**Product**
A collaborative palletizing robot arm, complete with gripper and stand, for a rental firm that lets it by the month to small packing lines.

**Why**
Renters lift cartons by hand and have no room for a fence. Units change site often, get knocked, and are set up by whoever is there.

**Work to be done**
- 20 kg at the tool face, gripper included; cartons up to 14 kg
- Cartons from 500 x 180 mm, up to 305 mm high, taken one at a time from above
- Reach 1,760 mm from shoulder to tool axis
- Fill a 1,200 x 800 mm pallet beside the stand, from its deck at 150 mm to a stack top at 1,800 mm
- Five cartons a minute, two shifts a day
- Unloaded: main joints 120°/s, tool rotation 265°/s
- Repeat within ±0.5 mm
- Hold the tool at any angle, as some renters fit other tools

**Safety and surroundings**
- ISO 10218-1 and ISO/TS 15066
- At rest within 250 mm of carton travel after any stop
- Loss of power or air drops neither arm nor carton
- Arm IP54; dusty halls, 5 to 40 °C

**Must fit**
- Tool face ISO 9409-1-50-4-M6
- Our separate controller: 48 V DC, 750 W average
- Site air at 6 bar through 8 mm tube
- Floor footprint within 900 x 750 mm; anchors allowed
- Complete unit under 280 kg, for a pallet truck

**Service**
- A failed joint drive is replaced on site with hand tools in half a day

**Business**
- 200 units a year
- Works cost up to €19,000 without controller
- Our shop turns, mills, bends, cuts sheet, welds, prints plastics, coats and assembles. Suppliers mould, forge, cast by any method, extrude, stamp, heat treat, cut gears and build electronics.

The designer's answer:

**1. What the load asks of the arm**
The worst pose is the arm held out level. The payload alone asks 20 × 9.81 × 1.76 = 345 N m of the shoulder. The links add about 425 by estimate, so I design for 770. At the elbow the payload asks 20 × 9.81 × 0.88 = 173, and about 310 with the links.

**2. Six axes, with the links side by side**
A four-axis palletizer saves two drives, but its tool always points down, and other tools need any angle. So there are six axes: 880 mm upper arm, 710 mm forearm and 170 mm from the first wrist axis to the tool axis, 1,760 in all.

Links in one plane would block each other when folded. Here the forearm runs 215.5 mm beside the upper arm, which leaves 215.5 − 70 − 60 = 85.5 mm between the tubes. The wrist then steps back by 180 mm.

**3. The stand's height comes from the stack**
The cups hang 376 mm below the last wrist. The pallet's far corner is about 1,315 mm from the base axis, with the pallet centred 50 mm off the floor plate, on any side but the cabinet's long end. There the cups reach 1,120 − 376 = 744 mm above the shoulder and 1,496 below it. An arm bolted to the floor, with its shoulder at 345, would stop at about 1,090 mm. With the mounting face at 1,240 the shoulder is at 1,585, and the cups cover 90 to 2,330 mm.

The column is 220 mm square tube with a 6 mm wall. At 1,030 N m it tilts the tool by about 0.3 mm. Ballast would break the mass limit, so four anchors hold the 800 x 640 mm floor plate. Welding warps the column's head, so a separately machined top plate is screwed to it on chocking compound.

**4. One joint design in three sizes**
Each joint needs a hollow middle for wires, high torque in a slim barrel, and a brake. Planetary gears have backlash, and a belt drive puts the motor outside. I choose strain wave gears with built-in crossed roller bearings and frameless motors. Two large joints, one medium and three small ones keep the variety, and so the cost, down.

| Axis | Needs, N m | Rated / peak, N m |
|---|---|---|
| Base | about 720 in a stop | 450 / 790 |
| Shoulder | 770 held, 929 in a stop | 819 / 1,030 |
| Elbow | 310 held | 281 / 480 |
| Wrist 1 | 41 held, about 126 in a stop | 87 / 160 |
| Wrist 2 | about 85 in a stop | 70 / 120 |
| Wrist 3 | turns the carton | 70 / 100 |

- Base: a stop from 2 m/s in 0.2 m at full reach is 10 / 1.76 = 5.7 rad/s², × about 127 kg m².
- Shoulder motor: 6.5 N m × 161 × 0.8 = 837 N m, so the gear sets the rating.
- Elbow: a Ø142 gear fills the Ø168 barrel. So far 20 kg may only pass through the level pose. There the peak leaves 480 − 310 = 170 N m to stop with, so the controller must limit the loaded elbow's speed too. For lasting work the elbow needs the next larger gear in a wider housing, whose mass must be worked into the shoulder's load.
- Wrist: a stop from 2 m/s in 0.2 m is 10 m/s², acting on a carton about 530 mm below the axis.

The 160:1 gears turn 161:1, because the flexspline stands and the rigid ring turns. At 120°/s the motor makes 3,220 rpm. A second encoder on the output reads 20 bits, or 0.011 mm at full reach.

**5. Stopping, and holding without power**
At 0.25 m/s a 2.5 m path out and back takes 20 s, too slow for five cartons a minute. The controller therefore allows 2 m/s, and 0.25 m/s only while a person is near. Nothing senses that person yet: safety laser scanners are needed on the stand and beyond the pallet, whose stack would hide a person, with fields worked out from speed and stop, and they add to the cost. Stretched out and loaded, the shoulder is held to 25°/s and slowed at 1.25 rad/s². That asks 770 + 127 × 1.25 = 929 N m of its gear; 35°/s and 2 rad/s² would make a quicker cycle, but ask 1,024 and leave only 6 to spare. The carton, 1.84 m from the axis, stops in 0.44² / (2 × 1.25) × 1.84 = 0.14 m.

Spring-applied brakes sit on the motor shafts. They hold 8 × 161 = 1,288 N m at the shoulder and 5 × 161 = 805 at the elbow.

The joints have no hand release, so with the controller dead a trapped person would stay trapped. A battery box is therefore screwed to the cabinet's long end, where no pallet stands. It plugs into the base socket in the controller's place and frees one brake at a time, in short pulses. Its dry battery is changed every year.

**6. Links and housings**
The upper arm is a 140 x 4.5 mm tube in 6061-T6. It sags 0.6 mm at the tool under 20 kg; a 100 mm tube of that wall would sag nearly three times as much. The forearm is 120 x 3.5 mm. Tubes are bonded and screwed onto spigots.

The housings join a barrel to a side neck. Milled from solid, most of the block becomes chips; die casting needs six costly tools for 200 arms a year. The cost aim settles it: sand-cast A356-T6, with walls of 4 to 6 mm and stock only where bores and faces are milled. One wrist housing serves twice.

**7. Seams that seal and open**
Each joint's output flange sits in a socket of the neighbouring part, held by radial screws: 24 M6, 20 M5 or 12 M4. Axial screws would need a wider flange outside the barrel. A rubber band covers the screws and most of the 1.5 mm running gap. Under it, foam presses an acetal ring on the turning face to keep dust out.

**8. Wires inside, air outside**
750 W at 48 V is 16 A. Two power wires and a control cable run through bores of 30, 20 and 15 mm, with slack for twisting. A Ø22 hose for air and valve lead can't pass the wrist, so it runs outside in holders at the tube ends. It limits base and tool to half a turn each way.

**9. Gripper**
Clamps need room between cartons, so I lift by vacuum. Twelve cups cover 447 x 146 mm, inside the smallest carton. Counting only their Ø38 throats at 0.6 bar, they hold 816 N against 137 N of weight. An extruded chamber feeds them without twelve hoses. The ejector keeps drawing without current, and its non-return valve holds the vacuum without air. The gripper weighs about 4.3 kg: body 1.8, stem 0.6, cups 0.5, the rest 1.4.

**Making**
- Housings: sand cast, heat treated, milled, drilled in jigs, powder coated
- Drive parts, base and tool flange: turned, then drilled or milled
- Motor shafts: 42CrMo4, hardened, bearing seats ground
- Caps: turned acetal
- Tubes, stem and gripper body: extrusions, machined at ends and ports
- Pedestal: laser-cut plate, bent sheet and sawn column, welded and painted
- Bought: gears, motors, brakes, encoders, bearings, seals, connectors, cups, ejector, air manifold, battery box

**Assembly and service**
1. Bond rotor to shaft and stator to casing; close with the rear seat; add brake, encoders and board plate.
2. Slide the drive into its housing from the front and screw on the gear. Then fit wave generator, output flange and shaft nut.
3. On the finished pedestal, build the arm from the base outward. At each joint draw in and plug the harness, set the seam's screws and fit its band.
4. Fit the straps and hose holders.
5. Screw the stem head to the tool face, then the tested gripper into it from both sides, and lay in the hose.

For service, four screws free a cap and give access to the board. With its seam open, a drive leaves through the housing's front, even where the housing is bonded to a tube. In the three wrist joints the board and the cable tie's mount must come off first.

**Check against the brief**
- 20 kg at 1,760 mm: reach met; load missed for lasting work. With the forearm near level the elbow gear allows 16 kg, or a carton of about 11.7 kg.
- 14 kg cartons from 500 x 180 mm: grip met on paper, even in a 10 m/s² stop across the two rows of cups, where one carries 137 / 2 + 140 × 0.1525 / 0.074 = 357 of its 408 N; leaky card to be tested. At one end the air tube stands about 35 mm past a 500 mm carton, and needs room beside a higher stack.
- Pallet and stack: far corner met, 90 to 2,330 mm, except with the pallet at the cabinet's long end; the row next to the stand to be tested.
- Five a minute, two shifts: to be tested with the slower shoulder and base, within the elbow limit and with nobody near. The gears' life has to be worked out from the cycle's mean torque and speed.
- 120°/s: to be tested unloaded, as the main motors must make 3,220 rpm. The 2 m/s limit allows it only within 2 / 2.09 = 0.95 m of the axis; the buyer must be asked whether that will do. 265°/s: to be tested, as the last motor must make 44.2 × 81 = 3,580 rpm.
- ±0.5 mm: to be tested.
- Any tool angle: motion met with the bare arm, as each wrist axis turns 360° each way; the hose restricts it, by how much is to be worked out. Held level for long, a 20 kg tool must have its centre within about 200 mm of the tool face: 70 / (20 × 9.81) − 0.125 = 0.23 m, less the wrist's own share.
- ISO 10218-1 and ISO/TS 15066: missed, as nothing senses a person. The scanners' number, places and fields have to be worked out, and the whole then tested.
- 250 mm stop: to be tested. In its stop the shoulder has 1,030 − 929 = 101 N m to spare. If the mains fail, the brake alone stops the base: 1,288 N m on 127 kg m² of links and 111 of motor takes 0.21 m from 2 m/s, which leaves 0.02 s for the brake to close. The base's speed limit must be lowered to suit its closing time.
- Power or air loss: brakes met, with 1,288 N m against 770 held at the shoulder and 805 against 310 at the elbow; vacuum holding time to be tested.
- IP54 and temperature: to be tested.
- Tool face and air tube: met, with four M6 on Ø50 round a Ø31.5 seat, and an 8 mm push-in union. 48 V: met, as the motors are wound for it; 750 W average to be tested.
- Footprint: met, 800 x 640 mm of 900 x 750; the scanner beyond the pallet stands apart.
- Mass: open; the budget is 234 kg and the pieces may reach about 253. That leaves 27 kg for the fork channels, scanners, hand releases and larger elbow gear together, whose masses are still to be worked out. Weigh the first unit.
- Pallet truck: missed, as forks can't get under the flat floor plate. It needs fork channels, open below for the truck's rollers and with feet for the anchors, and the stand as much less height; tipping on the truck has to be worked out.
- Half-day drive change: to be tested. The base joint's drive leaves downward, so the whole arm must first be lifted off; an aid for that has to be worked out.
- €19,000: not costed. Three joint sizes, sand castings and extrusions serve it; the scanners, fork channels, hand releases and larger elbow gear come on top.
- Weak spot: the joints have no hand release, so freeing a person needs the controller or the battery box, and a live battery if the mains or the controller fail. Both work through the joint's own board and wires; where these have failed, its brake stays locked. So each brake still needs a hand release, worked from outside its joint. Helpers must hold the arm up meanwhile, as each pulse lets it sink; to be tested.

**Not yet fit to work beside people**
The model that follows has no scanners, no fork channels, no hand release on its brakes and no larger elbow gear. The first three hold up its release; the last holds up lasting work with cartons over 11.7 kg.

design.py (build123d, millimetres) builds the pieces and their assembly, and ends with product, the parts list, where each made piece names the folder of its shop programs. Part 1 of 4:

FILE: design.py
"""Six-axis collaborative palletizing arm (20 kg, 1,760 mm) with its vacuum gripper and pedestal."""
import functools
import math
from types import SimpleNamespace
from typing import NamedTuple

from build123d import *


# ---------------------------------------------------------------- axes and pose
MOUNT_Z = 1240          # floor to the arm's mounting face
SHOULDER_HEIGHT = 345   # mounting face to J2
UPPER_ARM = 880         # J2 to J3
FOREARM = 710           # J3 to J4
WRIST_SIDE = 180        # forearm to J5, along J4
WRIST_REACH = 170       # J4 to J6, along J5
TOOL_DROP = 125         # J5 to the tool face, along J6
SWING, LIFT, DROP = -9, 30.5, 56.5   # the arm's plane about z, the upper arm above level, the forearm below level

# ---------------------------------------------------------------- fits and fasteners
LEAD = 0.5              # lead-in chamfer
SLIP = 0.04             # off a spigot in its H7 seat
PILOT = 0.12            # off a large spigot in a milled or thin-walled seat
SEAM_FIT = 0.08         # off an output flange in its socket: the least that the scatter of both leaves free
BOND = 0.06             # off a bonded shaft
TIGHT = 0.02            # on a pressed pin; half of it makes a k5 seat for a bearing
SEAM = 1.5              # between a housing and the socket that it turns
SUNK = 0.4              # of a countersunk head under a round face
BAND_WALL = 2
WEAR_RING, SEAM_FOAM = 0.5, 1.5   # the foam is squeezed by a third, and presses the wear ring on the housing's front
RUB, BAND_GAP = 0.03, 0.3         # between the housing's front and the wear ring, and the seam band
PIN_D, PIN_LENGTH, PIN_PROUD = 6, 12, 4
PIN_PLAY = 0.03         # on the hole or notch that slips over a pin
FLANGE_SCREWS = 16      # in the gear's rigid ring
PITCH = {3: 0.5, 4: 0.7, 5: 0.8, 6: 1, 8: 0.5, 10: 1.5, 12: 1.5, 13.16: 1.337, 20: 1.5}   # 8 is the mounting thread of an M8 panel socket, 13.16 is G1/4
CLEARANCE = {3: 3.4, 4: 4.5, 5: 5.5, 6: 6.6, 10: 11}
HEAD = {3: 5.5, 4: 7, 5: 8.5, 6: 10, 10: 16}
COUNTERBORE = {3: 6, 4: 8, 5: 10, 6: 11, 10: 18}
KEY = {2: 2, 3: 2.5, 4: 3, 5: 4, 6: 5, 9: 6, 10: 8}   # a button or countersunk head takes the key of one size less
SINK = 2.24             # head of ISO 10642, in thread diameters

# ---------------------------------------------------------------- the three joint sizes
JOINT_SIZES = dict(
    size=(40, 32, 25),                  # names the joint and its pieces
    gear_size=(45, 32, 25),             # of the hat-type strain wave gear: the largest that each barrel takes
    screw=(6, 5, 4),
    gear_d=(190, 142, 110), gear_circle=(180, 132, 102), gear_screw=(60, 50, 40), gear_screws=(18, 12, 12),
    dowel=(20, 16, 12), dowel_angles=((100, 260), (90, 240), (90, 240)),   # uneven, so that the drive goes in one way only
    mouth=(188, 156, 118), gear_seat=(192, 145, 113),   # the housing's front as it is cast, and as it is milled for the gear
    ring_d=(155, 110, 85), ring_circle=(140, 100, 77), ring_w=(19, 14, 12), ring_screw=(40, 30, 25),
    pitch_d=(114, 82, 64), hat_w=(4, 4, 3.5),
    race_z=(11, 8, 7), race_d=(160, 115, 89), race_w=(35, 26, 22), roller=(8, 6, 4),
    flange_d=(186, 150, 112), band_d=(198, 162, 122), socket=(22, 19, 16), seam_screw=(16, 16, 12), seam_screws=(24, 20, 12),
    band_stretch=(2, 2.5, 2.5),         # by which the seam band is smaller than its seat
    casing_d=(161, 121, 93), adapter_w=(9, 7, 5.5), ledge_w=(12, 11, 9),
    stator_d=(145, 105, 80), stator_bore=(90, 64, 50), stack=(40, 26, 16), winding=(8, 7, 6),
    shaft_bore=(42, 30, 24), cam_seat=(50, 38, 30), rotor_seat=(60, 43, 38), collar=(64, 48, 43),
    clip_groove=((47, 2.15), (36, 1.85), (28.6, 1.6)), clip_edge=(4.5, 3, 2.1), clip=((2, 5), (1.75, 4), (1.5, 3.5)),   # DIN 471; clip: its thickness and depth
    bearing=((55, 72, 9), (40, 52, 7), (35, 47, 7)), bearing_name=(6811, 6808, 6807),
    seal=((55, 68, 8), (40, 52, 7), (35, 45, 5)), inner_seal=((45, 52, 4), (35, 42, 4), (28, 35, 4)),
    seat_w=(9, 8, 7), seat_screw=(4, 4, 3), seat_screw_length=(16, 16, 12), plate_screw=(55, 50, 50),
    brake_d=(108, 86, 64), brake_w=(24, 19, 19), brake_screw=(30, 25, 25),
    tube_d=(40, 28, 22), tube_bore=(30, 20, 15), tube_seat=(35, 25, 19), nut=(41, 30, 24), nut_pitch=(1.5, 1.5, 1),
    tail=((35, 47, 7), (25, 37, 7), (20, 32, 7)), tail_name=(6807, 6805, 6804),
    encoder_d=(70, 56, 44),
    board_d=(140, 116, 100), post_circle=(122, 92, 70), terminal_r=(61.5, 51, 43), terminal_hole=(4.3, 3.2, 3.2),
    pad=((18, 20), (15, 12), (15, 12)), pad_r=(45, 38.5, 30.5),   # the thermal pad under each half bridge
    bus_plugs=((29, 44), (24, 44), (21, 33)),   # x of the inner and the outer bus socket on the board
    control_plugs=(((29, 12), (44, 12)), ((29, 12), (44, 12)), ((21, 11), (32, 22))),
    beside=(86, 69.5, 48.5),            # where the harness comes down beside the motor
    wire=(4, 2.4, 2.4), phase_wire=(4.5, 3, 2.4), amps=(71, 33, 20),   # wire: the bus in the joint's hollow shaft
    slack=(9, 6, 4),                    # how far the wires wave to each side in it
)
DIAPHRAGM, DIAPHRAGM_GAP = 0.8, 1.2   # of the flexspline, and its room to wave in
WEB_W, NUT_W, TUBE_FLAT = 4, 4, 0.8   # the output flange under the shaft's nut, and the depth of the flat that keys the shaft in it
CAM_PLAY = 0.03                       # between the wave generator and its retaining ring
FLAT_PLAY = 0.12                      # off the motor shaft's flats, which are milled and not ground
DISC_FLOAT = 1                        # the brake's disc slides on its flats: the room between its hub and the shaft's shoulder
STATOR_PIN, STATOR_KEY, STATOR_KEY_ANGLE = (3, 8), 2, 315   # a pin in the casing stands so far into the stator's keyway
LAND, SKIRT_WALL, WINDOW = 2, 2, 9    # the board plate's skirt stands round a land of the rear seat, and has windows for the leads
PLATE_W, SPACER, PAD_W, BOARD_W = 9, 3, 3.5, 2
ENCODER_W, HUB_WALL, READER_DEPTH, READER_WIDTH, READER_GAP, READER_PITCH, READER_PEG = 5, 4, 8, 18, 0.5, 11, 3
POST_ANGLE, PLATE_SCREW_ANGLE, BRIDGE_ANGLE, BRIDGE_STEP = 60, 48, 120, 32
BRIDGE_ANGLES = [BRIDGE_ANGLE + k * BRIDGE_STEP for k in (-1, 0, 1)]
PHASE_ANGLES = [angle - BRIDGE_STEP / 2 for angle in BRIDGE_ANGLES]
THERMISTOR_ANGLE, MOTOR_READER_ANGLE, BRAKE_LEAD_ANGLE, OUTPUT_READER_ANGLE = SIGNAL_ANGLES = 198, 222, 247, 272
STATOR_LEAD_ANGLES = *PHASE_ANGLES, THERMISTOR_ANGLE
NOTCH_DEPTH, NOTCH_WIDTH, BUS_NOTCH = 9, 7, 14
CONTROL_CABLE, THIN_LEAD, GRIP_W, GRIP_SQUEEZE = 3.6, 1.8, 8, 0.6
SLACK_WAVES, CROSSING = 6, 3.5        # over the board the wires cross one above the other
TIE_MOUNT, TIE_FLOOR, TIE_BRIDGE, TIE_FLAT, TIE = (9, 8), 3, 1.2, 0.5, (2.5, 1)   # TIE: width and thickness of the cable tie
FACE_CORD, CAP_CORD = 1.5, 2
SMALL_BEARING = 25      # the largest bore of the stock ball bearings


def joint_size(column):
    """One column of the table, with its levels: z runs from the housing's front face toward its cap."""
    s = SimpleNamespace(**{name: values[column] for name, values in JOINT_SIZES.items()})
    s.flange_z = -SEAM - s.socket
    s.band_w = s.socket + SEAM - BAND_GAP
    s.ring_z = s.race_z - s.ring_w
    s.floor_z = s.ring_z - 1
    s.shoulder_z = s.floor_z - s.inner_seal[2]
    s.nose_z = s.shoulder_z + 0.7
    s.web_z = s.shoulder_z - WEB_W
    s.tip_z = s.web_z - NUT_W - 1.2
    s.clip_z = s.ring_z + 1 + s.clip_edge
    s.cam_z = s.clip_z + s.clip[0] + CAM_PLAY
    s.hat_z = s.race_z + s.race_w
    s.gear_z = s.hat_z + s.hat_w
    s.pilot_z = s.hat_z + DIAPHRAGM + DIAPHRAGM_GAP
    s.ledge_z = s.gear_z + s.adapter_w
    s.front_bearing_z = s.ledge_z - s.bearing[2]
    s.seal_z = s.front_bearing_z - 2 - s.seal[2]
    s.stack_z = s.ledge_z + 2 + s.winding
    s.casing_z = s.stack_z + s.stack + s.winding + 6
    s.rear_bearing_z = s.casing_z - 3
    s.brake_z = s.casing_z + s.seat_w
    s.rim_z = s.brake_z - LAND
    s.hub_z = s.brake_z + s.brake_w + 1
    s.motor_ring_z = s.hub_z + ENCODER_W
    s.output_ring_z = s.motor_ring_z + ENCODER_W + 2
    s.plate_z = s.output_ring_z + ENCODER_W + 2
    s.tail_z = s.plate_z + s.tail[2]
    s.grip_z = s.tail_z + 1
    s.deck_z = s.plate_z + PLATE_W
    s.board_z = s.deck_z + SPACER
    s.hub_seat = s.bearing[0] - 2
    s.encoder_seat = s.hub_seat - 4
    s.skirt_bore = s.stator_d - 2 * SKIRT_WALL
    s.grip_collar = s.tube_bore + 2 * SKIRT_WALL
    s.sleeve_bore = s.tube_bore - 1
    s.phase_r = s.post_circle / 2
    s.reader_r = s.encoder_d / 2 + READER_GAP + READER_DEPTH / 2
    s.lead_r = s.board_d / 2 - NOTCH_DEPTH / 2
    s.face_rings = s.race_d + 3, s.pitch_d + 3
    return s


LARGE, MEDIUM, SMALL = map(joint_size, range(3))

# ---------------------------------------------------------------- links
BASE_HEIGHT, FOOT_D, FOOT_W, FOOT_BLEND, BASE_BORE = 72, 244, 13, 14, 170
BASE_CIRCLE, DOWEL_ANGLE = 222, 45
# The base's socket is the bulkhead housing of a heavy-duty connector, size 6 B, on a milled flat on the far side
SOCKET_FLANGE, SOCKET_PITCH, SOCKET_WINDOW = (80, 43, 4), (70, 32), (52, 35, 4)   # the flange with its thickness, the window with its corner
SOCKET_BODY, SOCKET_INSERT, SOCKET_LEVER = (59, 43, 29), (44, 27, 22), (1.5, 10, 27)
SOCKET_Y, SOCKET_Z, SOCKET_FLAT = 92, 25, (84, 48, 6)   # the flat's width, its height from the foot up, and its corner
BASE_LOOP = 52, -55, 32   # x and the two y of the harness's loop inside the base
SPIGOT, TUBE_SCREW_Z, TUBE_SCREWS = 36, 9, 8
BLEND = 7               # between a barrel and its neck
CAP_SPIGOT, CAP_WALL, CAP_RIM = 7, 3, 12
DOME_TILT, DOME_SEAT, DOME_BORE, DOME_CAP_D, DOME_BOSS = 45, 63, 146, 168, 200   # the lid on the far side of the base joint passes its board
UPPER_TUBE = SimpleNamespace(d=140, wall=4.5, screw=5)
FORE_TUBE = SimpleNamespace(d=120, wall=3.5, screw=4)
GUIDE_W, GUIDE_SQUEEZE = 15, 3   # the foam discs that carry the harness in the tubes


def casting(drive, d, wall, port_z, reach, neck, length=None, socket=None, tube=None, flare=0, shoulder=0, cap=0, blend=BLEND):
    """A barrel along z, domed if it has no length, with a neck along x at port_z that ends at reach in a socket or in a spigot for a tube."""
    return SimpleNamespace(**locals(), cap_bore=d - 2 * CAP_RIM)


BASE_JOINT = casting(LARGE, 212, 6, SHOULDER_HEIGHT - BASE_HEIGHT - SEAM, 135, 202, socket=LARGE)
SHOULDER = casting(LARGE, 208, 6, 112, 168, 198, length=222, tube=UPPER_TUBE, flare=4, shoulder=18, cap=16)
ELBOW = casting(MEDIUM, 168, 4.5, 100, 168, 158, length=192, tube=UPPER_TUBE, flare=22, shoulder=18, cap=16)
FOREARM_END = casting(None, 166, 4, 114, 136, 140, tube=FORE_TUBE, flare=-8, shoulder=16)
WRIST_FRONT = 80
WRIST = casting(SMALL, 132, 4, WRIST_FRONT, WRIST_REACH - WRIST_FRONT - SEAM, 126, length=150, socket=SMALL, cap=13, blend=4)
FIRST_WRIST = casting(SMALL, 132, 4, WRIST_SIDE - WRIST.reach - SEAM, 102, 124, length=160, tube=FORE_TUBE, shoulder=6, cap=WRIST.cap, blend=4)
UPPER_TUBE.length = UPPER_ARM - SHOULDER.reach - ELBOW.reach
FORE_TUBE.length = FOREARM - FOREARM_END.reach - FIRST_WRIST.reach

# Tool face ISO 9409-1-50-4-M6
TOOL_D, TOOL_CIRCLE, TOOL_RECESS, TOOL_RECESS_DEPTH = 63, 50, 31.5, 6
TOOL_FACE = TOOL_DROP - WRIST.port_z - SEAM
TOOL_ROOM_D, TOOL_FLOOR, TOOL_FLOOR_W = 100, 26, 4
TOOL_BOARD_D, TOOL_BOARD_CIRCLE, TOOL_BOARD_ANGLE, TOOL_PLUG, TOOL_SOCKET_R = 68, 44, 135, 12, 42

# ---------------------------------------------------------------- gripper and hose
STEM, STEM_LENGTH, STEM_CORNER, FLUTE = 60, 152, 6, (16, 11.5)   # the length includes the head
STEM_WALL, STEM_WEB, STEM_BOSS = 7.5, 3, 11
STEM_HEAD, STEM_HEAD_W, STEM_PILOT = (70, 64, 3), 8, 4
CHEEK, CHEEK_PLAY, CHEEK_LEAD, CHEEK_PITCH = 40, 0.1, 1, (24, 30)   # the two cheeks of the head reach down the sides of the stem
STEM_FLATS, STEM_SEAT_D = 59, 32   # milled on the extrusion for the head's cheeks and its pilot
SADDLE_LENGTH, SADDLE_W, SADDLE_PITCH = 240, 5, 210
BODY_LENGTH, BODY_WIDTH, BODY_HEIGHT = 458, 116, 64
BODY_SIDE, BODY_WALL, BODY_PAD, BODY_BOSS, BODY_CORNER = 2.5, 2.5, (20, 6), 12, 3   # pads run under the ports
END_W, GASKET_W, GASKET_ROOM = 6, 1.5, 1.2   # the gasket is squeezed by a fifth
CUPS, CUP_PITCH, CUP_ROWS, CUP_D, CUP_HEIGHT = 6, 75, 74, 72, 30
G_QUARTER = 13.16
EJECTOR, EJECTOR_X, EJECTOR_Y = (62, 40, 58), 78, -22
EJECTOR_FOOT = 11.5     # under its screws' heads
MANIFOLD, MANIFOLD_Z, MANIFOLD_PITCH, PORT_DEPTH, HOSE_PORT = (40, 50, 64), -104, 30, 8, 15   # the last: from the stem to the middle of the hose
VACUUM_PORT_X, SENSE_PORT_X = -142, -172
CARTON = 665, 200, 305
HOSE_D, HOSE_LIFT, AIR_TUBE, SIGNAL_LEAD = 22, 45, 8, 5
STRAP_W, STRAP_T, STRAP_OPEN = 16, 0.8, 2   # the last in degrees
HOLDER_W, HOLDER_FOOT, HOLDER_POST, HOLDER_EYE, HOLDER_BORE = 10, 5, 14, 38, 26
HOLDER_ANGLE = 180 / TUBE_SCREWS
CLIP_EYE, CLIP_BORE, CLIP_ARM, CLIP_FOOT, CLIP_PLAY = 36, 25, 6, 4, 0.2   # the black clip that holds the hose at the stem

# ---------------------------------------------------------------- pedestal
CABINET_X, CABINET_LENGTH, CABINET_DEPTH, CABINET_TOP = -80, 580, 420, 1168
SHEET, SHEET_BEND, RETURN, LID_W = 2, 3, 40, 3
FLOOR_PLATE, ANCHOR_EDGE, ANCHOR_D = (800, 640, 15), 45, 18
COLUMN, COLUMN_WALL, COLUMN_CORNER = 220, 6, 12
TOP_PLATE, TOP_W = 244, 14   # machined by itself, and screwed to the column's head on a skim of chocking compound
COLUMN_HEAD_W, TOP_SCREW_PITCH, COLUMN_VENT = 15, (152, 80), 40   # the base's foot covers the screws' countersinks
GUSSET, GUSSET_TOE = (85, 260, 8), 15
DOOR_GAP, DOOR_PITCH, DOOR_LAP = 10, 500, 32
HOSE_GLAND, GLAND_THREAD = (170, 70), 32
BOX, BOX_AT, BOX_LID, BOX_WALL = (156, 110, 84), (-216, -98), 12, 3
BRACKET, BRACKET_WINDOW, BRACKET_HOLE = (80, 96, 68), (56, 30), 20
BOX_SCREW_PITCH, BOX_GLAND_PITCH = 60, 30
BATTERY_BOX, BATTERY_PITCH, BATTERY_AT = (150, 200, 80), 224, (115, 1020)   # y and z on the cabinet's long end, beside the path of a carton that the elbow folds in
KNOCKOUT_D, KNOCKOUT_PITCH, KNOCKOUT_Z, KNOCKOUT_GROOVE = 16, 38, 17, 0.8
CLINCH_HOLE = 5.4
INLET_Y, INLET_DROP, INLET_THREADS = (-150, -60), 150, (12, 16)   # signal lead and air, in the side that faces away


# ================================================================ helpers
def polar(r, angle, z=0):
    return Vector(r * math.cos(math.radians(angle)), r * math.sin(math.radians(angle)), z)


def half_section(*corners, plane=Plane.XZ):
    """The sketch of a turned shape, from corners (diameter, z); a third number rounds the corner or, if negative, chamfers it."""
    with BuildSketch() as sketch:
        Polygon(*[(c[0] / 2, c[1]) for c in corners], align=None)
        for d, z, edge in (c for c in corners if len(c) == 3 and c[2]):
            corner = sketch.vertices().sort_by_distance((d / 2, z, 0))[0]
            fillet(corner, edge) if edge > 0 else chamfer(corner, -edge)
    return plane * sketch.sketch


def ring_section(bore, outside, z0, z1, edge=0):
    return half_section((bore, z0), (outside, z0, -edge), (outside, z1, -edge), (bore, z1))


def circle_of(d, count, z, start=0, down=False):
    """Places on a bolt circle; their z points out of the face."""
    return [Pos(polar(d / 2, start + k * 360 / count, z)) * Rot(180 * down, 0, 0) for k in range(count)]


def radial(r, angle, z):
    return Plane(polar(r, angle, z), x_dir=(0, 0, 1), z_dir=polar(1, angle)).location


def around(d, count, z):
    """Places round a cylinder, half a step off the x axis."""
    return [radial(d / 2, (k + 0.5) * 360 / count, z) for k in range(count)]


def grid(dx, dy, nx, ny, z, down=False):
    return [Pos((i - (nx - 1) / 2) * dx, (k - (ny - 1) / 2) * dy, z) * Rot(180 * down, 0, 0) for i in range(nx) for k in range(ny)]


class Holes(NamedTuple):
    """Like holes. depth is that of the thread or the full diameter; a head without head_depth is a countersink."""
    places: list
    d: float
    depth: float
    kind: str = "drilled"   # or tapped, reamed
    blind: bool = False
    head: float = 0
    head_depth: float = 0
    above: float = 1        # metal that may stand over the face

    @property
    def drill_d(self):
        return round({"tapped": self.d - PITCH.get(self.d, 0), "reamed": self.d - 0.2}.get(self.kind, self.d), 1)

    @property
    def drill_depth(self):
        return self.depth + self.blind * {"tapped": 3 * PITCH.get(self.d, 0), "reamed": 1}.get(self.kind, 0)

    def at(self, place):
        return self._replace(places=[place * p for p in self.places])


def hole_shape(h):
    mouth = [(h.d, h.above)]
    if h.head:
        mouth = [(h.head, h.above), (h.head, -h.head_depth), (h.d, -h.head_depth or (h.d - h.head) / 2)]
    floor = [(0, -h.depth)]
    if h.blind:
        run_out = [(h.drill_d, -h.depth), (h.drill_d, -h.drill_depth)] if h.kind != "drilled" else []
        floor = [*run_out, (0, -h.drill_depth - 0.3 * h.drill_d)]
    with BuildPart() as shape:
        revolve(half_section((0, h.above), *mouth, (h.d, -h.depth), *floor), Axis.Z)
    return shape.part


def drill(*groups):
    for holes in groups:
        shape = hole_shape(holes)
        with Locations(*holes.places):
            add(shape, mode=Mode.SUBTRACT)


def seam_holes(s):
    """Countersunk screws through a socket whose mouth is at z = 0, into the output flange, which stands on its shoulder.
    Of the 11 kN of an M6, 2 kN at most close the play, and the rest holds 1.35 kN by friction. At the base, peak tilt and torque together ask 0.76 kN of the worst screw."""
    wall = (s.band_d - s.flange_d) / 2
    return Holes(around(s.band_d, s.seam_screws, -s.socket / 2), CLEARANCE[s.screw], wall + 1, head=SINK * s.screw + 2 * SUNK)


def pin_notch(s):
    """The notch in a socket's mouth that clocks the output flange."""
    with BuildPart() as notch:
        with Locations((s.flange_d / 2 + 3, 0, 0)):
            Box(12, PIN_D + PIN_PLAY, 2 * (PIN_D + 2))
    return notch.part


def flats(d, across, z0, z1):
    """A bore with two flats."""
    with BuildSketch(Plane.XY.offset(z0)) as bore:
        Circle(d / 2)
        Rectangle(across, d, mode=Mode.INTERSECT)
    return Solid.extrude(bore.sketch.face(), (0, 0, z1 - z0))


# ================================================================ cast housings
def port(c):
    """The end of the neck: z points out of it, x toward the cap."""
    return Plane((c.reach, 0, c.port_z), x_dir=(0, 0, 1), z_dir=(1, 0, 0))


def dome_seat(c):
    way = Vector(-math.sin(math.radians(DOME_TILT)), 0, math.cos(math.radians(DOME_TILT)))
    return Plane(Vector(0, 0, c.port_z) + way * DOME_SEAT, x_dir=(0, 1, 0), z_dir=way)


def cap_seat(c):
    """Where the cap lies, and the bore that it fits."""
    return (Plane.XY.offset(c.length), c.cap_bore) if c.length else (dome_seat(c), DOME_BORE)


def on(plane):
    """The sketch plane of a shape that is turned about this plane's z."""
    return Plane(plane.origin, x_dir=plane.x_dir, z_dir=-plane.y_dir)


def axis_of(plane):
    return Axis(plane.origin, plane.z_dir)


def spigot_d(tube):
    return tube.d - 2 * tube.wall + 1


def neck_bore(c):
    return c.socket.flange_d - 9 if c.socket else spigot_d(c.tube) - 15


def front_bore(c):
    return c.drive.mouth if c.drive else MEDIUM.flange_d - 9


def dome_section(corners, d, z):
    """The sketch of a turned shape whose corners lead to a half sphere of diameter d about z."""
    with BuildSketch(Plane.XZ) as sketch:
        add(half_section(*corners, (d, z), (0, z), plane=Plane.XY))
        with BuildLine():
            CenterArc((0, z), d / 2, 0, 90)
            Polyline((0, z + d / 2), (0, z), (d / 2, z))
        make_face()
    return sketch.sketch


def housing_skin(c):
    """The outside of a housing as it is cast, up to its machined faces."""
    if c.tube:
        neck = [(c.neck + c.flare, -c.shoulder, 14), (c.tube.d + 3, 0), (0, 0)]
    else:
        neck = [(c.neck, 0), (0, 0)]
    with BuildPart() as skin:
        if c.length:
            revolve(half_section((0, 0), (c.d, 0), (c.d, c.length), (0, c.length)), Axis.Z)
        else:
            revolve(dome_section([(0, 0), (c.d, 0)], c.d, c.port_z).rotate(Axis.Z, 180), Axis.Z)
        revolve(half_section((0, -c.reach), (c.neck, -c.reach), *neck, plane=on(port(c))), axis_of(port(c)))
        fillet([e for e in skin.edges(Select.NEW) if e.center().X > 0], c.blend)
    return skin.part


def housing_room(c, stock=2.5, past=1):
    """The cored room, with stock in the bores that are machined; it runs out by past at each opening."""
    s, inside, wide = c.drive, c.d - 2 * c.wall, c.neck - 2 * c.wall
    front = [(0, -past), (front_bore(c), -past)]
    if s:
        pilot, back = s.casing_d - 2 * stock, s.ledge_z + s.ledge_w
        front += [(front_bore(c), 6), (inside - 1, 14), (inside - 1, s.ledge_z - stock - 2, 3), (pilot, s.ledge_z - stock), (pilot, back), (inside, back + 3, 4)]
    else:
        front += [(front_bore(c), MEDIUM.socket + 5), (inside, MEDIUM.socket + 20)]
    if c.tube:
        neck = [(wide, -c.reach), (c.neck + c.flare - 2 * c.wall, -c.shoulder - 12, 8), (neck_bore(c), -6, 6), (neck_bore(c), SPIGOT + past), (0, SPIGOT + past)]
    elif c.length:
        neck = [(neck_bore(c), -c.reach), (neck_bore(c), past), (0, past)]
    else:
        neck = [(wide, -c.reach), (wide, -c.socket.socket - 20), (neck_bore(c), -c.socket.socket - 5), (neck_bore(c), past), (0, past)]
    with BuildPart() as room:
        if c.length:
            revolve(half_section((0, -c.reach), *neck, plane=on(port(c))), axis_of(port(c)))
            if c.socket:   # relieves the neck behind its socket, from the ledge up
                relief = half_section((0, 5 - c.reach), (wide - 2, 5 - c.reach), (wide - 2, -c.socket.socket - 9), (neck_bore(c) - 4, -c.socket.socket - 3), (0, -c.socket.socket - 3), plane=on(port(c)))
                add(split(revolve(relief, axis_of(port(c)), mode=Mode.PRIVATE), Plane.XY.offset(back + 8), mode=Mode.PRIVATE))
            with Locations((0, 0, (back + 5) / 2)):
                Cylinder(c.d / 2 - 0.5, back + 5, mode=Mode.SUBTRACT)   # the wall round the gear runs on through the neck
            rim = c.cap_bore - 2 * stock + 1
            rear = [(inside, c.length - 17, 3), (rim, c.length - 10), (rim, c.length + past), (0, c.length + past)]
            revolve(half_section(*front, *rear).rotate(Axis.Z, 180), Axis.Z)
        else:
            revolve(dome_section(front, inside, c.port_z).rotate(Axis.Z, 180), Axis.Z)
            revolve(half_section((0, 10 - c.reach), (neck[0][0], 10 - c.reach), *neck[1:], plane=on(port(c))), axis_of(port(c)))
            if s:   # the rim that the lid is screwed to
                rim, seat = DOME_BORE - 2 * stock + 1, dome_seat(c)
                revolve(half_section((0, -13), (DOME_BOSS, -13), (DOME_BOSS, 50), (0, 50), plane=on(seat)), axis_of(seat), mode=Mode.SUBTRACT)
                revolve(half_section((0, -30), (rim, -30), (rim, past), (0, past), plane=on(seat)), axis_of(seat))
    return room.part


def socket_cut(s, d, plane):
    """Sketches of what is milled off a socket of outside d: its H7 bore, and the seat of the seam band."""
    return [half_section((0, 1), (s.flange_d + 2 * LEAD, 1), (s.flange_d + 2 * LEAD, 0), (s.flange_d, -LEAD), (s.flange_d, -s.socket), (0, -s.socket), plane=on(plane)),
            half_section((s.band_d, 1), (d + 4, 1), (d + 4, -s.socket), (s.band_d, -s.socket), plane=on(plane))]


def front_socket(c):
    return Plane((0, 0, 0), x_dir=(1, 0, 0), z_dir=(0, 0, -1))


def gear_places(s, z, down=False):
    return circle_of(s.gear_circle, s.gear_screws, z, 180 / s.gear_screws, down)


def gear_holes(s):
    return Holes(gear_places(s, s.ledge_z, down=True), s.screw, s.ledge_w + 3, "tapped")


def dowel_holes(s):
    """Two dowels key the drive to its housing: tight in the ledge, and a slip fit in the motor casing."""
    places = lambda z: [Pos(polar(s.gear_circle / 2, angle, z)) * Rot(180, 0, 0) for angle in s.dowel_angles]
    return Holes(places(s.ledge_z), s.screw - TIGHT, s.ledge_w + 3, "reamed"), Holes(places(s.gear_z), s.screw + PIN_PLAY, s.adapter_w + 1, "reamed")


def cap_circle(bore):
    return bore + 10


def cap_holes(c):
    seat, bore = cap_seat(c)
    return Holes(circle_of(cap_circle(bore), 4, 0, 45), 3, 7.5, "tapped", blind=True).at(seat.location)


def spigot_holes(c):
    return Holes(around(spigot_d(c.tube), TUBE_SCREWS, TUBE_SCREW_Z), c.tube.screw, 9, "tapped").at(port(c).location)


def sockets_of(c):
    return [(s, d, plane) for s, d, plane in ((c.socket, c.neck, port(c)), (None if c.drive else MEDIUM, c.d, front_socket(c))) if s]


def housing(c):
    s = c.drive
    with BuildPart() as part:
        add(housing_skin(c))
        if c.tube:
            fit = spigot_d(c.tube) - 0.1   # bond line
            revolve(half_section((0, 0), (fit, 0), (fit, SPIGOT, -1), (0, SPIGOT), plane=on(port(c))), axis_of(port(c)))
        add(housing_room(c), mode=Mode.SUBTRACT)
        for size, d, plane in sockets_of(c):
            for cut in socket_cut(size, d, plane):
                revolve(cut, axis_of(plane), mode=Mode.SUBTRACT)
            add(plane.location * pin_notch(size), mode=Mode.SUBTRACT)
            drill(seam_holes(size).at(plane.location))
        if s:
            seat, bore = cap_seat(c)
            back, land = s.ledge_z + s.ledge_w + 1, c.d + 2 if c.length else DOME_BOSS
            revolve(half_section((0, -1), (s.gear_seat, -1), (s.gear_seat, s.ledge_z), (s.casing_d, s.ledge_z, -LEAD), (s.casing_d, back), (0, back)), Axis.Z, mode=Mode.SUBTRACT)
            revolve(half_section((0, -15), (bore, -15), (bore, 0, -1), (land, 0), (land, 50), (0, 50), plane=on(seat)), axis_of(seat), mode=Mode.SUBTRACT)
            drill(gear_holes(s), dowel_holes(s)[0], cap_holes(c))
        if c.tube:
            drill(spigot_holes(c))
    return part.part


def make_base_joint_housing():
    return housing(BASE_JOINT)


def make_shoulder_housing():
    return housing(SHOULDER)


def make_elbow_housing():
    return housing(ELBOW)


def make_forearm_end():
    return housing(FOREARM_END)


def make_first_wrist_housing():
    return housing(FIRST_WRIST)


@functools.cache
def make_wrist_housing():
    return housing(WRIST)


# ================================================================ caps, base, tubes, tool flange
def cap_screw_holes(bore, height):
    return Holes(circle_of(cap_circle(bore), 4, height, 45), CLEARANCE[3], height + 1, head=COUNTERBORE[3], head_depth=height - CAP_WALL)


def cap_spigot(bore):
    """Corners of a cap's spigot with its O-ring groove, from the cap's hollow to its seat."""
    fit, root = bore - 0.1, bore - 1.65 * CAP_CORD
    return [(bore - 7, -CAP_SPIGOT), (fit, -CAP_SPIGOT, -LEAD), (fit, -5), (root, -5), (root, -2.35), (fit, -2.35), (fit, 0)]


def make_cap(c):
    with BuildPart() as cap:
        hollow = [(0, c.cap - CAP_WALL), (c.cap_bore - 7, c.cap - CAP_WALL, 2)]
        revolve(half_section(*hollow, *cap_spigot(c.cap_bore), (c.d, 0, -LEAD), (c.d, c.cap, c.cap - 6), (0, c.cap)), Axis.Z)
        drill(cap_screw_holes(c.cap_bore, c.cap))
    return cap.part


DOME_HEIGHT, DOME_SCREW_Z = BASE_JOINT.d / 2 - DOME_SEAT, 12


def make_dome_cap():
    hollow = [(0, DOME_HEIGHT - 8), (50, DOME_HEIGHT - 8), (100, DOME_HEIGHT - 18), (DOME_BORE - 7, DOME_HEIGHT - 33)]
    with BuildPart() as cap:
        revolve(half_section(*hollow, *cap_spigot(DOME_BORE), (DOME_CAP_D, 0), (DOME_CAP_D, DOME_HEIGHT + 1), (0, DOME_HEIGHT + 1)), Axis.Z)
        with Locations((0, 0, -DOME_SEAT)):
            Sphere(BASE_JOINT.d / 2, mode=Mode.INTERSECT)
        drill(cap_screw_holes(DOME_BORE, DOME_SCREW_Z))
    return cap.part


BASE_BOLT_PLACES = [Pos(polar(BASE_CIRCLE / 2, quarter + step)) for quarter in range(0, 360, 90) for step in (30, 60)]
BASE_DOWEL_PLACES = circle_of(BASE_CIRCLE, 2, 0, DOWEL_ANGLE)
BASE_MOUTH = Pos(0, 0, BASE_HEIGHT) * Rot(0, 0, 90)
BASE_BOLTS = Holes([Pos(0, 0, FOOT_W + FOOT_BLEND) * p for p in BASE_BOLT_PLACES], CLEARANCE[10], FOOT_W + FOOT_BLEND + 1, head=COUNTERBORE[10], head_depth=FOOT_BLEND + 1)
BASE_DOWELS = Holes([BASE_DOWEL_PLACES[0] * Rot(180, 0, 0)], 8 + PIN_PLAY, 8, "reamed", blind=True)
BASE_SLOT = 12, 8.05, 3   # length, width and corner of the radial slot for the second dowel
BASE_PORT = Plane((0, SOCKET_Y, SOCKET_Z), x_dir=(-1, 0, 0), z_dir=(0, 1, 0))
SOCKET_SCREWS = Holes(grid(*SOCKET_PITCH, 2, 2, 0), 4, 8.5, "tapped", blind=True).at(BASE_PORT.location)


def make_base():
    s, top, d = LARGE, BASE_HEIGHT, BASE_JOINT.neck
    with BuildPart() as base:
        revolve(half_section((BASE_BORE, 0, -LEAD), (FOOT_D, 0, -LEAD), (FOOT_D, FOOT_W, 2), (d, FOOT_W, FOOT_BLEND), (d, top - s.socket), (s.band_d, top - s.socket), (s.band_d, top),
                             (s.flange_d, top, -LEAD), (s.flange_d, top - s.socket), (BASE_BORE, top - s.socket)).rotate(Axis.Z, 90), Axis.Z)
        drill(seam_holes(s).at(BASE_MOUTH), BASE_BOLTS, BASE_DOWELS)
        with BuildSketch(BASE_PORT), Locations((0, -SOCKET_Z)):
            RectangleRounded(SOCKET_FLAT[0], 2 * SOCKET_FLAT[1], SOCKET_FLAT[2])
        extrude(amount=FOOT_D / 2, mode=Mode.SUBTRACT)
        with BuildSketch(BASE_PORT):
            RectangleRounded(*SOCKET_WINDOW)
        extrude(amount=-SOCKET_Y, mode=Mode.SUBTRACT)
        drill(SOCKET_SCREWS)
        add(BASE_MOUTH * pin_notch(s), mode=Mode.SUBTRACT)
        with BuildSketch(), Locations(BASE_DOWEL_PLACES[1]):
            RectangleRounded(*BASE_SLOT, rotation=DOWEL_ANGLE)
        extrude(amount=BASE_DOWELS.depth, mode=Mode.SUBTRACT)
    return base.part


def socket_flange():
    with BuildSketch() as flange:
        RectangleRounded(*SOCKET_FLANGE[:2], 4)
        with GridLocations(*SOCKET_PITCH, 2, 2):
            Circle(CLEARANCE[4] / 2, mode=Mode.SUBTRACT)
    return flange.sketch


def make_base_socket():
    """z = 0 is the back of its flange. One module has the two power pins and the other the six control pins; a lever locks the hood."""
    (length, width, height), (sheet, strip, reach), floor = SOCKET_BODY, SOCKET_LEVER, SOCKET_BODY[2] - 15
    with BuildPart() as socket:
        extrude(socket_flange(), SOCKET_FLANGE[2])
        with BuildSketch():
            RectangleRounded(length, width, 4)
        extrude(amount=height)
        with BuildSketch():
            RectangleRounded(*SOCKET_INSERT[:2], 2)
        extrude(amount=-SOCKET_INSERT[2])
        with BuildSketch(Plane.XY.offset(floor)):
            RectangleRounded(*SOCKET_WINDOW)
        extrude(amount=height, mode=Mode.SUBTRACT)
        with BuildSketch(Plane.XY.offset(floor)):
            with Locations((-8, 0)), GridLocations(0, 14, 1, 2):
                Circle(3)
            with Locations((8, 0)), GridLocations(6, 8, 2, 3):
                Circle(1.25)
        extrude(amount=11)
        with BuildSketch(Plane.XY.offset(floor)):
            with Locations((0, (reach - strip / 2) / 2)):
                RectangleRounded(length + 2 * sheet, reach + strip / 2, 2)
                Rectangle(length, reach + strip / 2 - 4 * sheet, mode=Mode.SUBTRACT)
            RectangleRounded(*SOCKET_WINDOW, mode=Mode.SUBTRACT)
        extrude(amount=strip)
    return socket.part


def make_socket_gasket():
    with BuildPart() as gasket:
        with BuildSketch():
            add(socket_flange())
            RectangleRounded(*SOCKET_WINDOW, mode=Mode.SUBTRACT)
        extrude(amount=GASKET_W)
    return gasket.part


def tube_places(t):
    return [around(t.d, TUBE_SCREWS, z) for z in (TUBE_SCREW_Z, t.length - TUBE_SCREW_Z)]


def tube_holes(t):
    """At each end the first and the last screw also carry a hose holder; the others are countersunk."""
    return (Holes([p for ring in tube_places(t) for p in ring[1:-1]], CLEARANCE[t.screw], t.wall + 1, head=SINK * t.screw + 2 * SUNK),
            Holes([p for ring in tube_places(t) for p in (ring[0], ring[-1])], CLEARANCE[t.screw], t.wall + 1))


def make_link_tube(t):
    bore, seat, deep = t.d - 2 * t.wall, spigot_d(t), SPIGOT + 2
    with BuildPart() as tube:
        revolve(half_section((seat, 0, -LEAD), (t.d, 0), (t.d, t.length), (seat, t.length, -LEAD), (seat, t.length - deep), (bore, t.length - deep - 1), (bore, deep + 1), (seat, deep)), Axis.Z)
        drill(*tube_holes(t))
    return tube.part


def make_harness_guide(t, s):
    """Carries the wires that come from a joint of size s in the middle of a tube."""
    with BuildPart() as guide:
        with BuildSketch():
            Circle((t.d - 2 * t.wall + GUIDE_SQUEEZE) / 2)
            Circle(lane(s, 2) + max(bus_sizes(s)) / 2 + 0.5, mode=Mode.SUBTRACT)
        extrude(amount=GUIDE_W)
    return guide.part


TOOL_BOLTS = Holes(circle_of(TOOL_CIRCLE, 4, -TOOL_FACE, down=True), 6, 10, "tapped", blind=True)
TOOL_DOWEL = Holes(circle_of(TOOL_CIRCLE, 1, -TOOL_FACE, 45, down=True), 6, 7, "reamed", blind=True)
TOOL_BOARD_SCREWS = Holes(circle_of(TOOL_BOARD_CIRCLE, 2, -TOOL_FLOOR, TOOL_BOARD_ANGLE), 3, 5.5, "tapped", blind=True)
TOOL_PORT = Holes([Pos(TOOL_SOCKET_R, 0, -TOOL_FLOOR - TOOL_FLOOR_W) * Rot(180, 0, 0)], 8, TOOL_FLOOR_W + 1, "tapped")


def make_tool_flange():
    s, under = SMALL, -TOOL_FLOOR - TOOL_FLOOR_W
    with BuildPart() as flange:
        revolve(half_section((0, -TOOL_FLOOR), (TOOL_ROOM_D, -TOOL_FLOOR, 2), (TOOL_ROOM_D, -s.socket), (s.flange_d, -s.socket), (s.flange_d, 0, -LEAD), (s.band_d, 0), (s.band_d, -s.socket),
                             (WRIST.neck, -s.socket), (WRIST.neck, under, 10), (TOOL_D, under, 2), (TOOL_D, -TOOL_FACE, -LEAD), (TOOL_RECESS, -TOOL_FACE, -LEAD),
                             (TOOL_RECESS, TOOL_RECESS_DEPTH - TOOL_FACE), (0, TOOL_RECESS_DEPTH - TOOL_FACE)), Axis.Z)
        add(pin_notch(s), mode=Mode.SUBTRACT)
        drill(seam_holes(s), TOOL_BOLTS, TOOL_DOWEL, TOOL_BOARD_SCREWS, TOOL_PORT)
    return flange.part


def make_tool_board():
    with BuildPart() as board:
        with BuildSketch():
            Circle(TOOL_BOARD_D / 2)
            with PolarLocations(TOOL_BOARD_CIRCLE / 2, 2, TOOL_BOARD_ANGLE):
                Circle(1.6, mode=Mode.SUBTRACT)
        extrude(amount=BOARD_W)
    return board.part


# ================================================================ the made pieces of a drive, in the joint's own coordinates
def flange_holes(s):
    """Screws into the gear, threads for the socket's screws, and the seat of the locating pin."""
    wall = (s.band_d - s.flange_d) / 2
    return (Holes(circle_of(s.ring_circle, FLANGE_SCREWS, s.flange_z, down=True), CLEARANCE[s.screw], s.ring_z - s.flange_z + 1, head=COUNTERBORE[s.screw], head_depth=s.screw + 0.5),
            Holes(around(s.flange_d, s.seam_screws, -SEAM - s.socket / 2), s.screw, math.ceil(s.seam_screw - wall + SUNK + 1.5 * PITCH[s.screw]), "tapped", blind=True),
            Holes([radial(s.flange_d / 2, 0, -SEAM - PIN_D / 2 - 1.5)], PIN_D - TIGHT, PIN_LENGTH - PIN_PROUD, "reamed", blind=True))


def flange_blank(s):
    """The output flange as it is turned, bored to the flat of the shaft's seat."""
    recess, bore, seal, fit = s.ring_circle - COUNTERBORE[s.screw] - 4, s.tube_seat - 2 * TUBE_FLAT, s.inner_seal[1], s.flange_d - SEAM_FIT
    with BuildPart() as blank:
        revolve(half_section((bore, s.web_z), (recess, s.web_z, 1), (recess, s.flange_z), (fit, s.flange_z, -1), (fit, 1, -LEAD), (s.ring_d + SLIP, 1, -LEAD), (s.ring_d + SLIP, s.ring_z),
                             (s.pitch_d, s.ring_z), (s.pitch_d, s.floor_z), (seal, s.floor_z, -LEAD), (seal, s.shoulder_z), (bore, s.shoulder_z, -TUBE_FLAT - 0.3)), Axis.Z)
    return blank.part


def make_output_flange(s):
    """Its web carries the inner seal, keys the output shaft by a flat, and is clamped between that shaft's shoulder and nut."""
    with BuildPart() as flange:
        add(flange_blank(s))
        with BuildSketch(Plane.XY.offset(s.web_z)):
            Circle(s.tube_seat / 2)
            with Locations((-TUBE_FLAT, 0)):
                Rectangle(s.tube_seat, 2 * s.tube_seat, mode=Mode.INTERSECT)
        extrude(amount=WEB_W, mode=Mode.SUBTRACT)
        drill(*flange_holes(s))
    return flange.part


def shaft_thread(s):
    """Diameter, pitch and the two levels of the thread on the output shaft's front end."""
    return s.tube_seat, s.nut_pitch, s.tip_z, s.web_z + 1


def tube_flat(s):
    """How far from the axis the output shaft's flat lies, and the level at which it ends."""
    return (s.tube_seat - SLIP) / 2 - TUBE_FLAT, s.shoulder_z - LEAD


def make_output_shaft(s):
    """Brings the output's angle back to the encoder. Its one flat clocks it, and holds it while the nut is tightened."""
    front, rear, (flat, end) = s.tube_seat - SLIP, s.tail[0] + TIGHT / 2, tube_flat(s)
    with BuildPart() as shaft:
        revolve(half_section((s.tube_bore, s.tip_z, -0.3), (front, s.tip_z, -0.7 * s.nut_pitch), (front, s.shoulder_z), (s.tube_d, s.shoulder_z), (s.tube_d, s.output_ring_z),
                             (rear, s.output_ring_z), (rear, s.tail_z, -LEAD), (s.tube_bore, s.tail_z, -LEAD)), Axis.Z)
        with Locations((flat, 0, end)):
            Box(2 * TUBE_FLAT, front, end - s.tip_z, align=(Align.MIN, Align.CENTER, Align.MAX), mode=Mode.SUBTRACT)
    return shaft.part


def casing_holes(s):
    """For the gear's screws, and for those of the rear seat."""
    return (Holes(gear_places(s, s.ledge_z), CLEARANCE[s.screw], s.adapter_w + 1),
            Holes(circle_of((s.casing_d + s.stator_d) / 2, 4, s.casing_z), s.seat_screw, 2.5 * s.seat_screw + 1.5, "tapped", blind=True))


def stator_pin_hole(s):
    wall = (s.casing_d - 1 - s.stator_d) / 2
    return Holes([radial(s.stator_d / 2 + wall, STATOR_KEY_ANGLE, s.stack_z + s.stack / 2)], STATOR_PIN[0] - TIGHT, wall + STATOR_KEY, "reamed")


def make_motor_casing(s):
    """The adapter plate between gear and housing, and the sleeve that holds the stator, in one piece."""
    (d, outside, _), (_, seal, seal_w), pilot, body = s.bearing, s.seal, s.ledge_z + s.ledge_w, s.casing_d - 1
    with BuildPart() as casing:
        revolve(half_section((seal, s.seal_z, -LEAD), (seal + 8, s.seal_z, -LEAD), (seal + 8, s.pilot_z), (s.race_d - SLIP, s.pilot_z, -LEAD), (s.race_d - SLIP, s.gear_z),
                             (s.gear_d, s.gear_z, -LEAD), (s.gear_d, s.ledge_z, -LEAD), (s.casing_d - PILOT, s.ledge_z), (s.casing_d - PILOT, pilot), (body, pilot + 1), (body, s.casing_z),
                             (s.stator_d + BOND, s.casing_z, -LEAD), (s.stator_d + BOND, s.stack_z), (s.stator_d - 4, s.stack_z), (s.stator_d - 4, s.ledge_z, 1),
                             (outside + TIGHT, s.ledge_z, -LEAD), (outside + TIGHT, s.front_bearing_z), (d + 7, s.front_bearing_z), (d + 7, s.seal_z + seal_w), (seal, s.seal_z + seal_w)), Axis.Z)
        drill(*casing_holes(s), dowel_holes(s)[1], stator_pin_hole(s))
    return casing.part


def brake_circle(s):
    return s.brake_d - 2 * s.seat_screw - 1


def seat_holes(s):
    """Its own screws, and those of the brake and of the board plate."""
    through = s.brake_z - s.rear_bearing_z + 1
    return (Holes(circle_of((s.casing_d + s.stator_d) / 2, 4, s.rim_z), CLEARANCE[s.seat_screw], s.seat_w - LAND + 1),
            Holes(circle_of(brake_circle(s), 3, s.brake_z, POST_ANGLE), s.seat_screw, through, "tapped"),
            Holes(circle_of(s.post_circle, 3, s.brake_z, PLATE_SCREW_ANGLE), s.seat_screw, through, "tapped"))

def make_rear_seat(s):
    """Its four slots are open at the rim, so that the stator's finished leads, with their lugs and plug, are laid in from the side."""
    (d, outside, width), z, land = s.bearing, s.rear_bearing_z, s.skirt_bore - PILOT
    with BuildPart() as seat:
        revolve(half_section((outside + TIGHT, z, -LEAD), (s.stator_d, z, -0.3), (s.stator_d, s.casing_z), (s.casing_d - 1, s.casing_z), (s.casing_d - 1, s.rim_z, -0.3),
                             (land, s.rim_z), (land, s.brake_z, -0.3), (d + 7, s.brake_z), (d + 7, z + width + 1), (outside + TIGHT, z + width + 1)), Axis.Z)
        extrude(Plane.XY.offset(z) * notches(window_r(s), angles=STATOR_LEAD_ANGLES), s.brake_z - z, mode=Mode.SUBTRACT)
        drill(*seat_holes(s))
    return seat.part


def shaft_flats(s):
    """Seat diameter, width across the flats and the two levels, for the wave generator and for the brake's hub."""
    return (s.cam_seat, s.cam_seat - 1.5, s.ring_z + 1, s.race_z + 1), (s.hub_seat, s.hub_seat - 2, s.brake_z + 0.5 - DISC_FLOAT, s.brake_z + 8.5)


def make_motor_shaft(s, stock=0):
    """stock: what is left on the diameter of the seats of seals, bearings, wave generator, brake hub and encoder ring until they are ground. The last three slide on."""
    seat, (front, rear) = s.bearing[0] + TIGHT / 2 + stock, shaft_flats(s)
    nose, cam, hub, rotor = s.inner_seal[0] + stock, s.cam_seat - SLIP + stock, s.hub_seat - SLIP + stock, s.rotor_seat - BOND
    neck, ring, end = s.hub_seat - 2.5, s.encoder_seat - SLIP + stock, s.motor_ring_z + ENCODER_W
    root, width = s.clip_groove
    groove = (cam, s.clip_z), (root, s.clip_z), (root, s.clip_z + width), (cam, s.clip_z + width)
    with BuildPart() as shaft:
        revolve(half_section((s.shaft_bore, s.nose_z), (nose, s.nose_z, -LEAD - stock / 2), (nose, front[2]), (cam, front[2], -LEAD - stock / 2), *groove, (cam, front[3]),
                             (seat, front[3], -LEAD - stock / 2), (seat, s.ledge_z), (s.bearing[0] + 4, s.ledge_z), (s.bearing[0] + 4, s.ledge_z + 1), (s.collar, s.ledge_z + 1), (s.collar, s.stack_z),
                             (rotor, s.stack_z), (rotor, s.rear_bearing_z, -0.3), (seat, s.rear_bearing_z), (seat, rear[2], -0.3 - stock / 2), (hub, rear[2]), (hub, rear[3] - stock / 2), (neck, rear[3] + 1.25),
                             (neck, s.hub_z), (ring, s.hub_z), (ring, end, -0.3 - stock / 2), (s.shaft_bore, end)), Axis.Z)
        for across, z0, z1 in ((front[1] - FLAT_PLAY, *front[2:]), (rear[1] - FLAT_PLAY, rear[2], rear[3] + 2)):
            with Locations(*grid(across + 4, 0, 2, 1, (z0 + z1) / 2)):
                Box(4, seat, z1 - z0, mode=Mode.SUBTRACT)
    return shaft.part


def reader_places(s, z, across=0):
    return [Rot(0, 0, angle) * Pos(s.reader_r, across, z) for angle in (MOTOR_READER_ANGLE, OUTPUT_READER_ANGLE)]


def plate_holes(s):
    """Its own screws, the board's, and the screws and the pegs of the two encoder heads."""
    through, d = PLATE_W + 1, s.seat_screw
    return (Holes(circle_of(s.post_circle, 3, s.deck_z, PLATE_SCREW_ANGLE), CLEARANCE[d], through, head=COUNTERBORE[d], head_depth=d),
            Holes(circle_of(s.post_circle, 3, s.deck_z, POST_ANGLE), 3, through, "tapped"),
            Holes([p for side in (-1, 1) for p in reader_places(s, s.deck_z, side * READER_PITCH / 2)], CLEARANCE[3], through, head=COUNTERBORE[3], head_depth=3),
            Holes(reader_places(s, s.deck_z), READER_PEG, through, "reamed"))


def notches(r, width=NOTCH_WIDTH, angles=(*PHASE_ANGLES, *SIGNAL_ANGLES)):
    """The notches through which the leads pass rear seat, plate and board, from radius r outward."""
    with BuildSketch() as sketch:
        with Locations(*[Rot(0, 0, angle) * Pos(r + 15, 0) for angle in angles]):
            RectangleRounded(30, width, 3)
    return sketch.sketch


def window_r(s):
    return s.phase_r - 4


def plate_blank(s):
    """The board plate as it is turned. The tail bearing floats in it."""
    pocket, roof, top = s.tail[1] + TIGHT, s.tail_z + 0.5, s.grip_z + GRIP_W
    with BuildPart() as blank:
        revolve(half_section((0, roof), (pocket, roof), (pocket, s.plate_z, -LEAD), (s.skirt_bore, s.plate_z), (s.skirt_bore, s.rim_z, -0.3), (s.stator_d, s.rim_z),
                             (s.stator_d, s.deck_z, -LEAD), (s.grip_collar, s.deck_z), (s.grip_collar, top, -0.3), (0, top)), Axis.Z)
    return blank.part


def grip_bore(s):
    return Holes([Pos(0, 0, s.grip_z + GRIP_W)], s.tube_bore, GRIP_W + 1, head=s.tube_bore + 2 * LEAD)


def tie_hole(s):
    """For the mount of the cable tie that holds the harness in a wrist, where it comes from the joint before."""
    return Holes([radial(s.stator_d / 2 - TIE_FLAT, 0, s.plate_z + PLATE_W / 2)] * (s is SMALL), 3, 6.5, "tapped", blind=True)


def make_board_plate(s):
    """A cup over brake and encoders. It carries the tail bearing, the encoder heads, the board and the harness, and leads the bridge's heat into the motor casing."""
    with BuildPart() as plate:
        add(plate_blank(s))
        extrude(Plane.XY.offset(s.deck_z) * notches(window_r(s)), -PLATE_W - WINDOW, mode=Mode.SUBTRACT)
        drill(grip_bore(s), *plate_holes(s))
        if s is SMALL:
            with Locations(*tie_hole(s).places):
                Box(PLATE_W, s.stator_d, 2 * TIE_FLAT, align=(Align.CENTER, Align.CENTER, Align.MIN), mode=Mode.SUBTRACT)
            drill(tie_hole(s))
    return plate.part


def make_drive_board(s):
    with BuildPart() as board:
        with BuildSketch():
            Circle(s.board_d / 2)
            Circle(s.grip_collar / 2 + 0.5, mode=Mode.SUBTRACT)
            add(notches(s.board_d / 2 - NOTCH_DEPTH), mode=Mode.SUBTRACT)
            if s.beside < s.board_d / 2:
                add(notches(s.beside - 3.5, BUS_NOTCH, [0]), mode=Mode.SUBTRACT)
            with PolarLocations(s.post_circle / 2, 3, POST_ANGLE):
                Circle(1.6, mode=Mode.SUBTRACT)
            with Locations(*[polar(s.terminal_r, angle) for angle in BRIDGE_ANGLES]):
                Circle(s.terminal_hole / 2, mode=Mode.SUBTRACT)
        extrude(amount=BOARD_W)
    return board.part


def make_seam_band(s):
    with BuildPart() as band:
        revolve(ring_section(s.band_d - s.band_stretch, s.band_d + 2 * BAND_WALL, 0, s.band_w), Axis.Z)
    return band.part


def seam_ring(s, thickness):
    with BuildPart() as ring:
        revolve(ring_section(s.flange_d + 0.6, s.band_d - 0.6, 0, thickness), Axis.Z)
    return ring.part


def make_wear_ring(s):
    return seam_ring(s, WEAR_RING)


def make_seam_foam(s):
    return seam_ring(s, SEAM_FOAM)


# ================================================================ the bought pieces of a drive
def make_flexspline(s):
    cup, groove = s.pitch_d - 0.4, s.face_rings[0] + FACE_CORD
    with BuildPart() as hat:
        revolve(half_section((cup - 1.6, s.ring_z + 1), (cup, s.ring_z + 1), (cup, s.hat_z), (s.gear_d, s.hat_z), (s.gear_d, s.gear_z), (groove + 2, s.gear_z), (groove + 2, s.gear_z - 1.2),
                             (groove - 2, s.gear_z - 1.2), (groove - 2, s.gear_z), (s.race_d, s.gear_z), (s.race_d, s.hat_z + DIAPHRAGM), (cup - 1.6, s.hat_z + DIAPHRAGM)), Axis.Z)
        drill(Holes(gear_places(s, s.gear_z), CLEARANCE[s.screw], s.hat_w + 1))
    return hat.part


def race(s, play):
    """Corners along the line of crossed rollers."""
    middle, d = s.race_z + s.race_w / 2, s.race_d + play
    return [(d, middle - s.roller / 2), (d + s.roller, middle), (d, middle + s.roller / 2)]


def make_outer_race(s):
    with BuildPart() as ring:
        revolve(half_section((s.race_d, s.race_z), *race(s, 0), (s.race_d, s.hat_z), (s.gear_d, s.hat_z), (s.gear_d, s.race_z, -LEAD)), Axis.Z)
        drill(Holes(gear_places(s, s.hat_z), CLEARANCE[s.screw], s.race_w + 1))
    return ring.part


def inner_race_holes(s):
    return Holes(circle_of(s.ring_circle, FLANGE_SCREWS, s.race_z, down=True), s.screw, 2 * s.screw + 2, "tapped", blind=True)


def make_inner_race(s):
    with BuildPart() as ring:
        revolve(half_section((s.pitch_d + 3, s.race_z), (s.race_d - 0.1, s.race_z), *race(s, -0.1), (s.race_d - 0.1, s.hat_z - 1.5), (s.pitch_d + 3, s.hat_z - 1.5)), Axis.Z)
        drill(inner_race_holes(s))
    return ring.part


def make_rigid_ring(s):
    groove = s.face_rings[1] + FACE_CORD
    with BuildPart() as ring:
        revolve(half_section((s.pitch_d, s.ring_z), (groove - 2, s.ring_z), (groove - 2, s.ring_z + 1.2), (groove + 2, s.ring_z + 1.2), (groove + 2, s.ring_z), (s.ring_d, s.ring_z, -LEAD),
                             (s.ring_d, s.race_z), (s.pitch_d, s.race_z)), Axis.Z)
        drill(Holes(circle_of(s.ring_circle, FLANGE_SCREWS, s.race_z), CLEARANCE[s.screw], s.ring_w + 1))
    return ring.part


def puller_holes(s):
    """The wave generator is drawn off by these, against the nose of the motor shaft."""
    return Holes(circle_of((s.cam_seat + s.pitch_d - 16) / 2, 2, s.cam_z, down=True), 4, s.race_z + 2 - s.cam_z, "tapped")


def make_wave_generator(s):
    """Enters the flexspline at its open end, and slides onto two flats of the motor shaft. A retaining ring holds it against the shoulder, and medium-strength
    retaining compound takes up the play."""
    (d, across, z0, z1), outside = shaft_flats(s)[0], s.pitch_d - 2.2
    with BuildPart() as cam:
        revolve(half_section((0, s.cam_z), (outside - 14, s.cam_z), (outside - 14, z0 + 2), (outside - 4, z0 + 2), (outside - 4, z0), (outside, z0), (outside, z1), (outside - 4, z1), (outside - 4, z1 - 2),
                             (outside - 14, z1 - 2), (outside - 14, z1), (0, z1)), Axis.Z)
        add(flats(d, across, z0, z1), mode=Mode.SUBTRACT)
        drill(puller_holes(s))
    return cam.part


def make_retaining_ring(s):
    root, (thickness, depth) = s.clip_groove[0] / 2, s.clip
    with BuildPart() as ring:
        with BuildSketch():
            with Locations((0, -depth / 5)):
                Circle(root + 0.8 * depth)
            with Locations((0, root)):
                RectangleRounded(3.5 * depth, 2.4 * depth, depth / 3)
                Rectangle(depth / 2, 3 * depth, mode=Mode.SUBTRACT)
                with Locations((-depth, depth / 2), (depth, depth / 2)):
                    Circle(depth / 4, mode=Mode.SUBTRACT)
            Circle(root, mode=Mode.SUBTRACT)
        extrude(amount=thickness)
    return ring.part


def make_stator(s):
    """Its keyway clocks the four sleeved leads to the slots of the rear seat."""
    z0, z1, turns = s.stack_z, s.stack_z + s.stack, s.stator_d - 6
    with BuildPart() as stator:
        revolve(half_section((s.stator_bore, z0), (s.stator_bore + 4, z0), (s.stator_bore + 4, z0 - s.winding, 2), (turns, z0 - s.winding, 2), (turns, z0), (s.stator_d, z0), (s.stator_d, z1), (turns, z1),
                             (turns, z1 + s.winding, 2), (s.stator_bore + 4, z1 + s.winding, 2), (s.stator_bore + 4, z1), (s.stator_bore, z1)), Axis.Z)
        with Locations(radial(s.stator_d / 2, STATOR_KEY_ANGLE, (z0 + z1) / 2)):
            Box(s.stack, STATOR_PIN[0] + 0.2, 2 * STATOR_KEY + 0.6, mode=Mode.SUBTRACT)
        with BuildSketch(Plane.XY.offset(z1)), Locations(*[polar(s.phase_r, angle) for angle in STATOR_LEAD_ANGLES]):
            Circle((s.phase_wire + 1.4) / 2)
            Circle((s.phase_wire + 0.4) / 2, mode=Mode.SUBTRACT)
        extrude(amount=s.brake_z + 1 - z1)
    return stator.part


def make_rotor(s):
    outside = s.stator_bore - 1.4
    with BuildPart() as rotor:
        with BuildSketch(Plane.XY.offset(s.stack_z)):
            Circle(outside / 2)
            Circle(s.rotor_seat / 2, mode=Mode.SUBTRACT)
            with PolarLocations(outside / 2, 14):   # gaps between the magnets
                Rectangle(4, 1.5, mode=Mode.SUBTRACT)
        extrude(amount=s.stack)
    return rotor.part
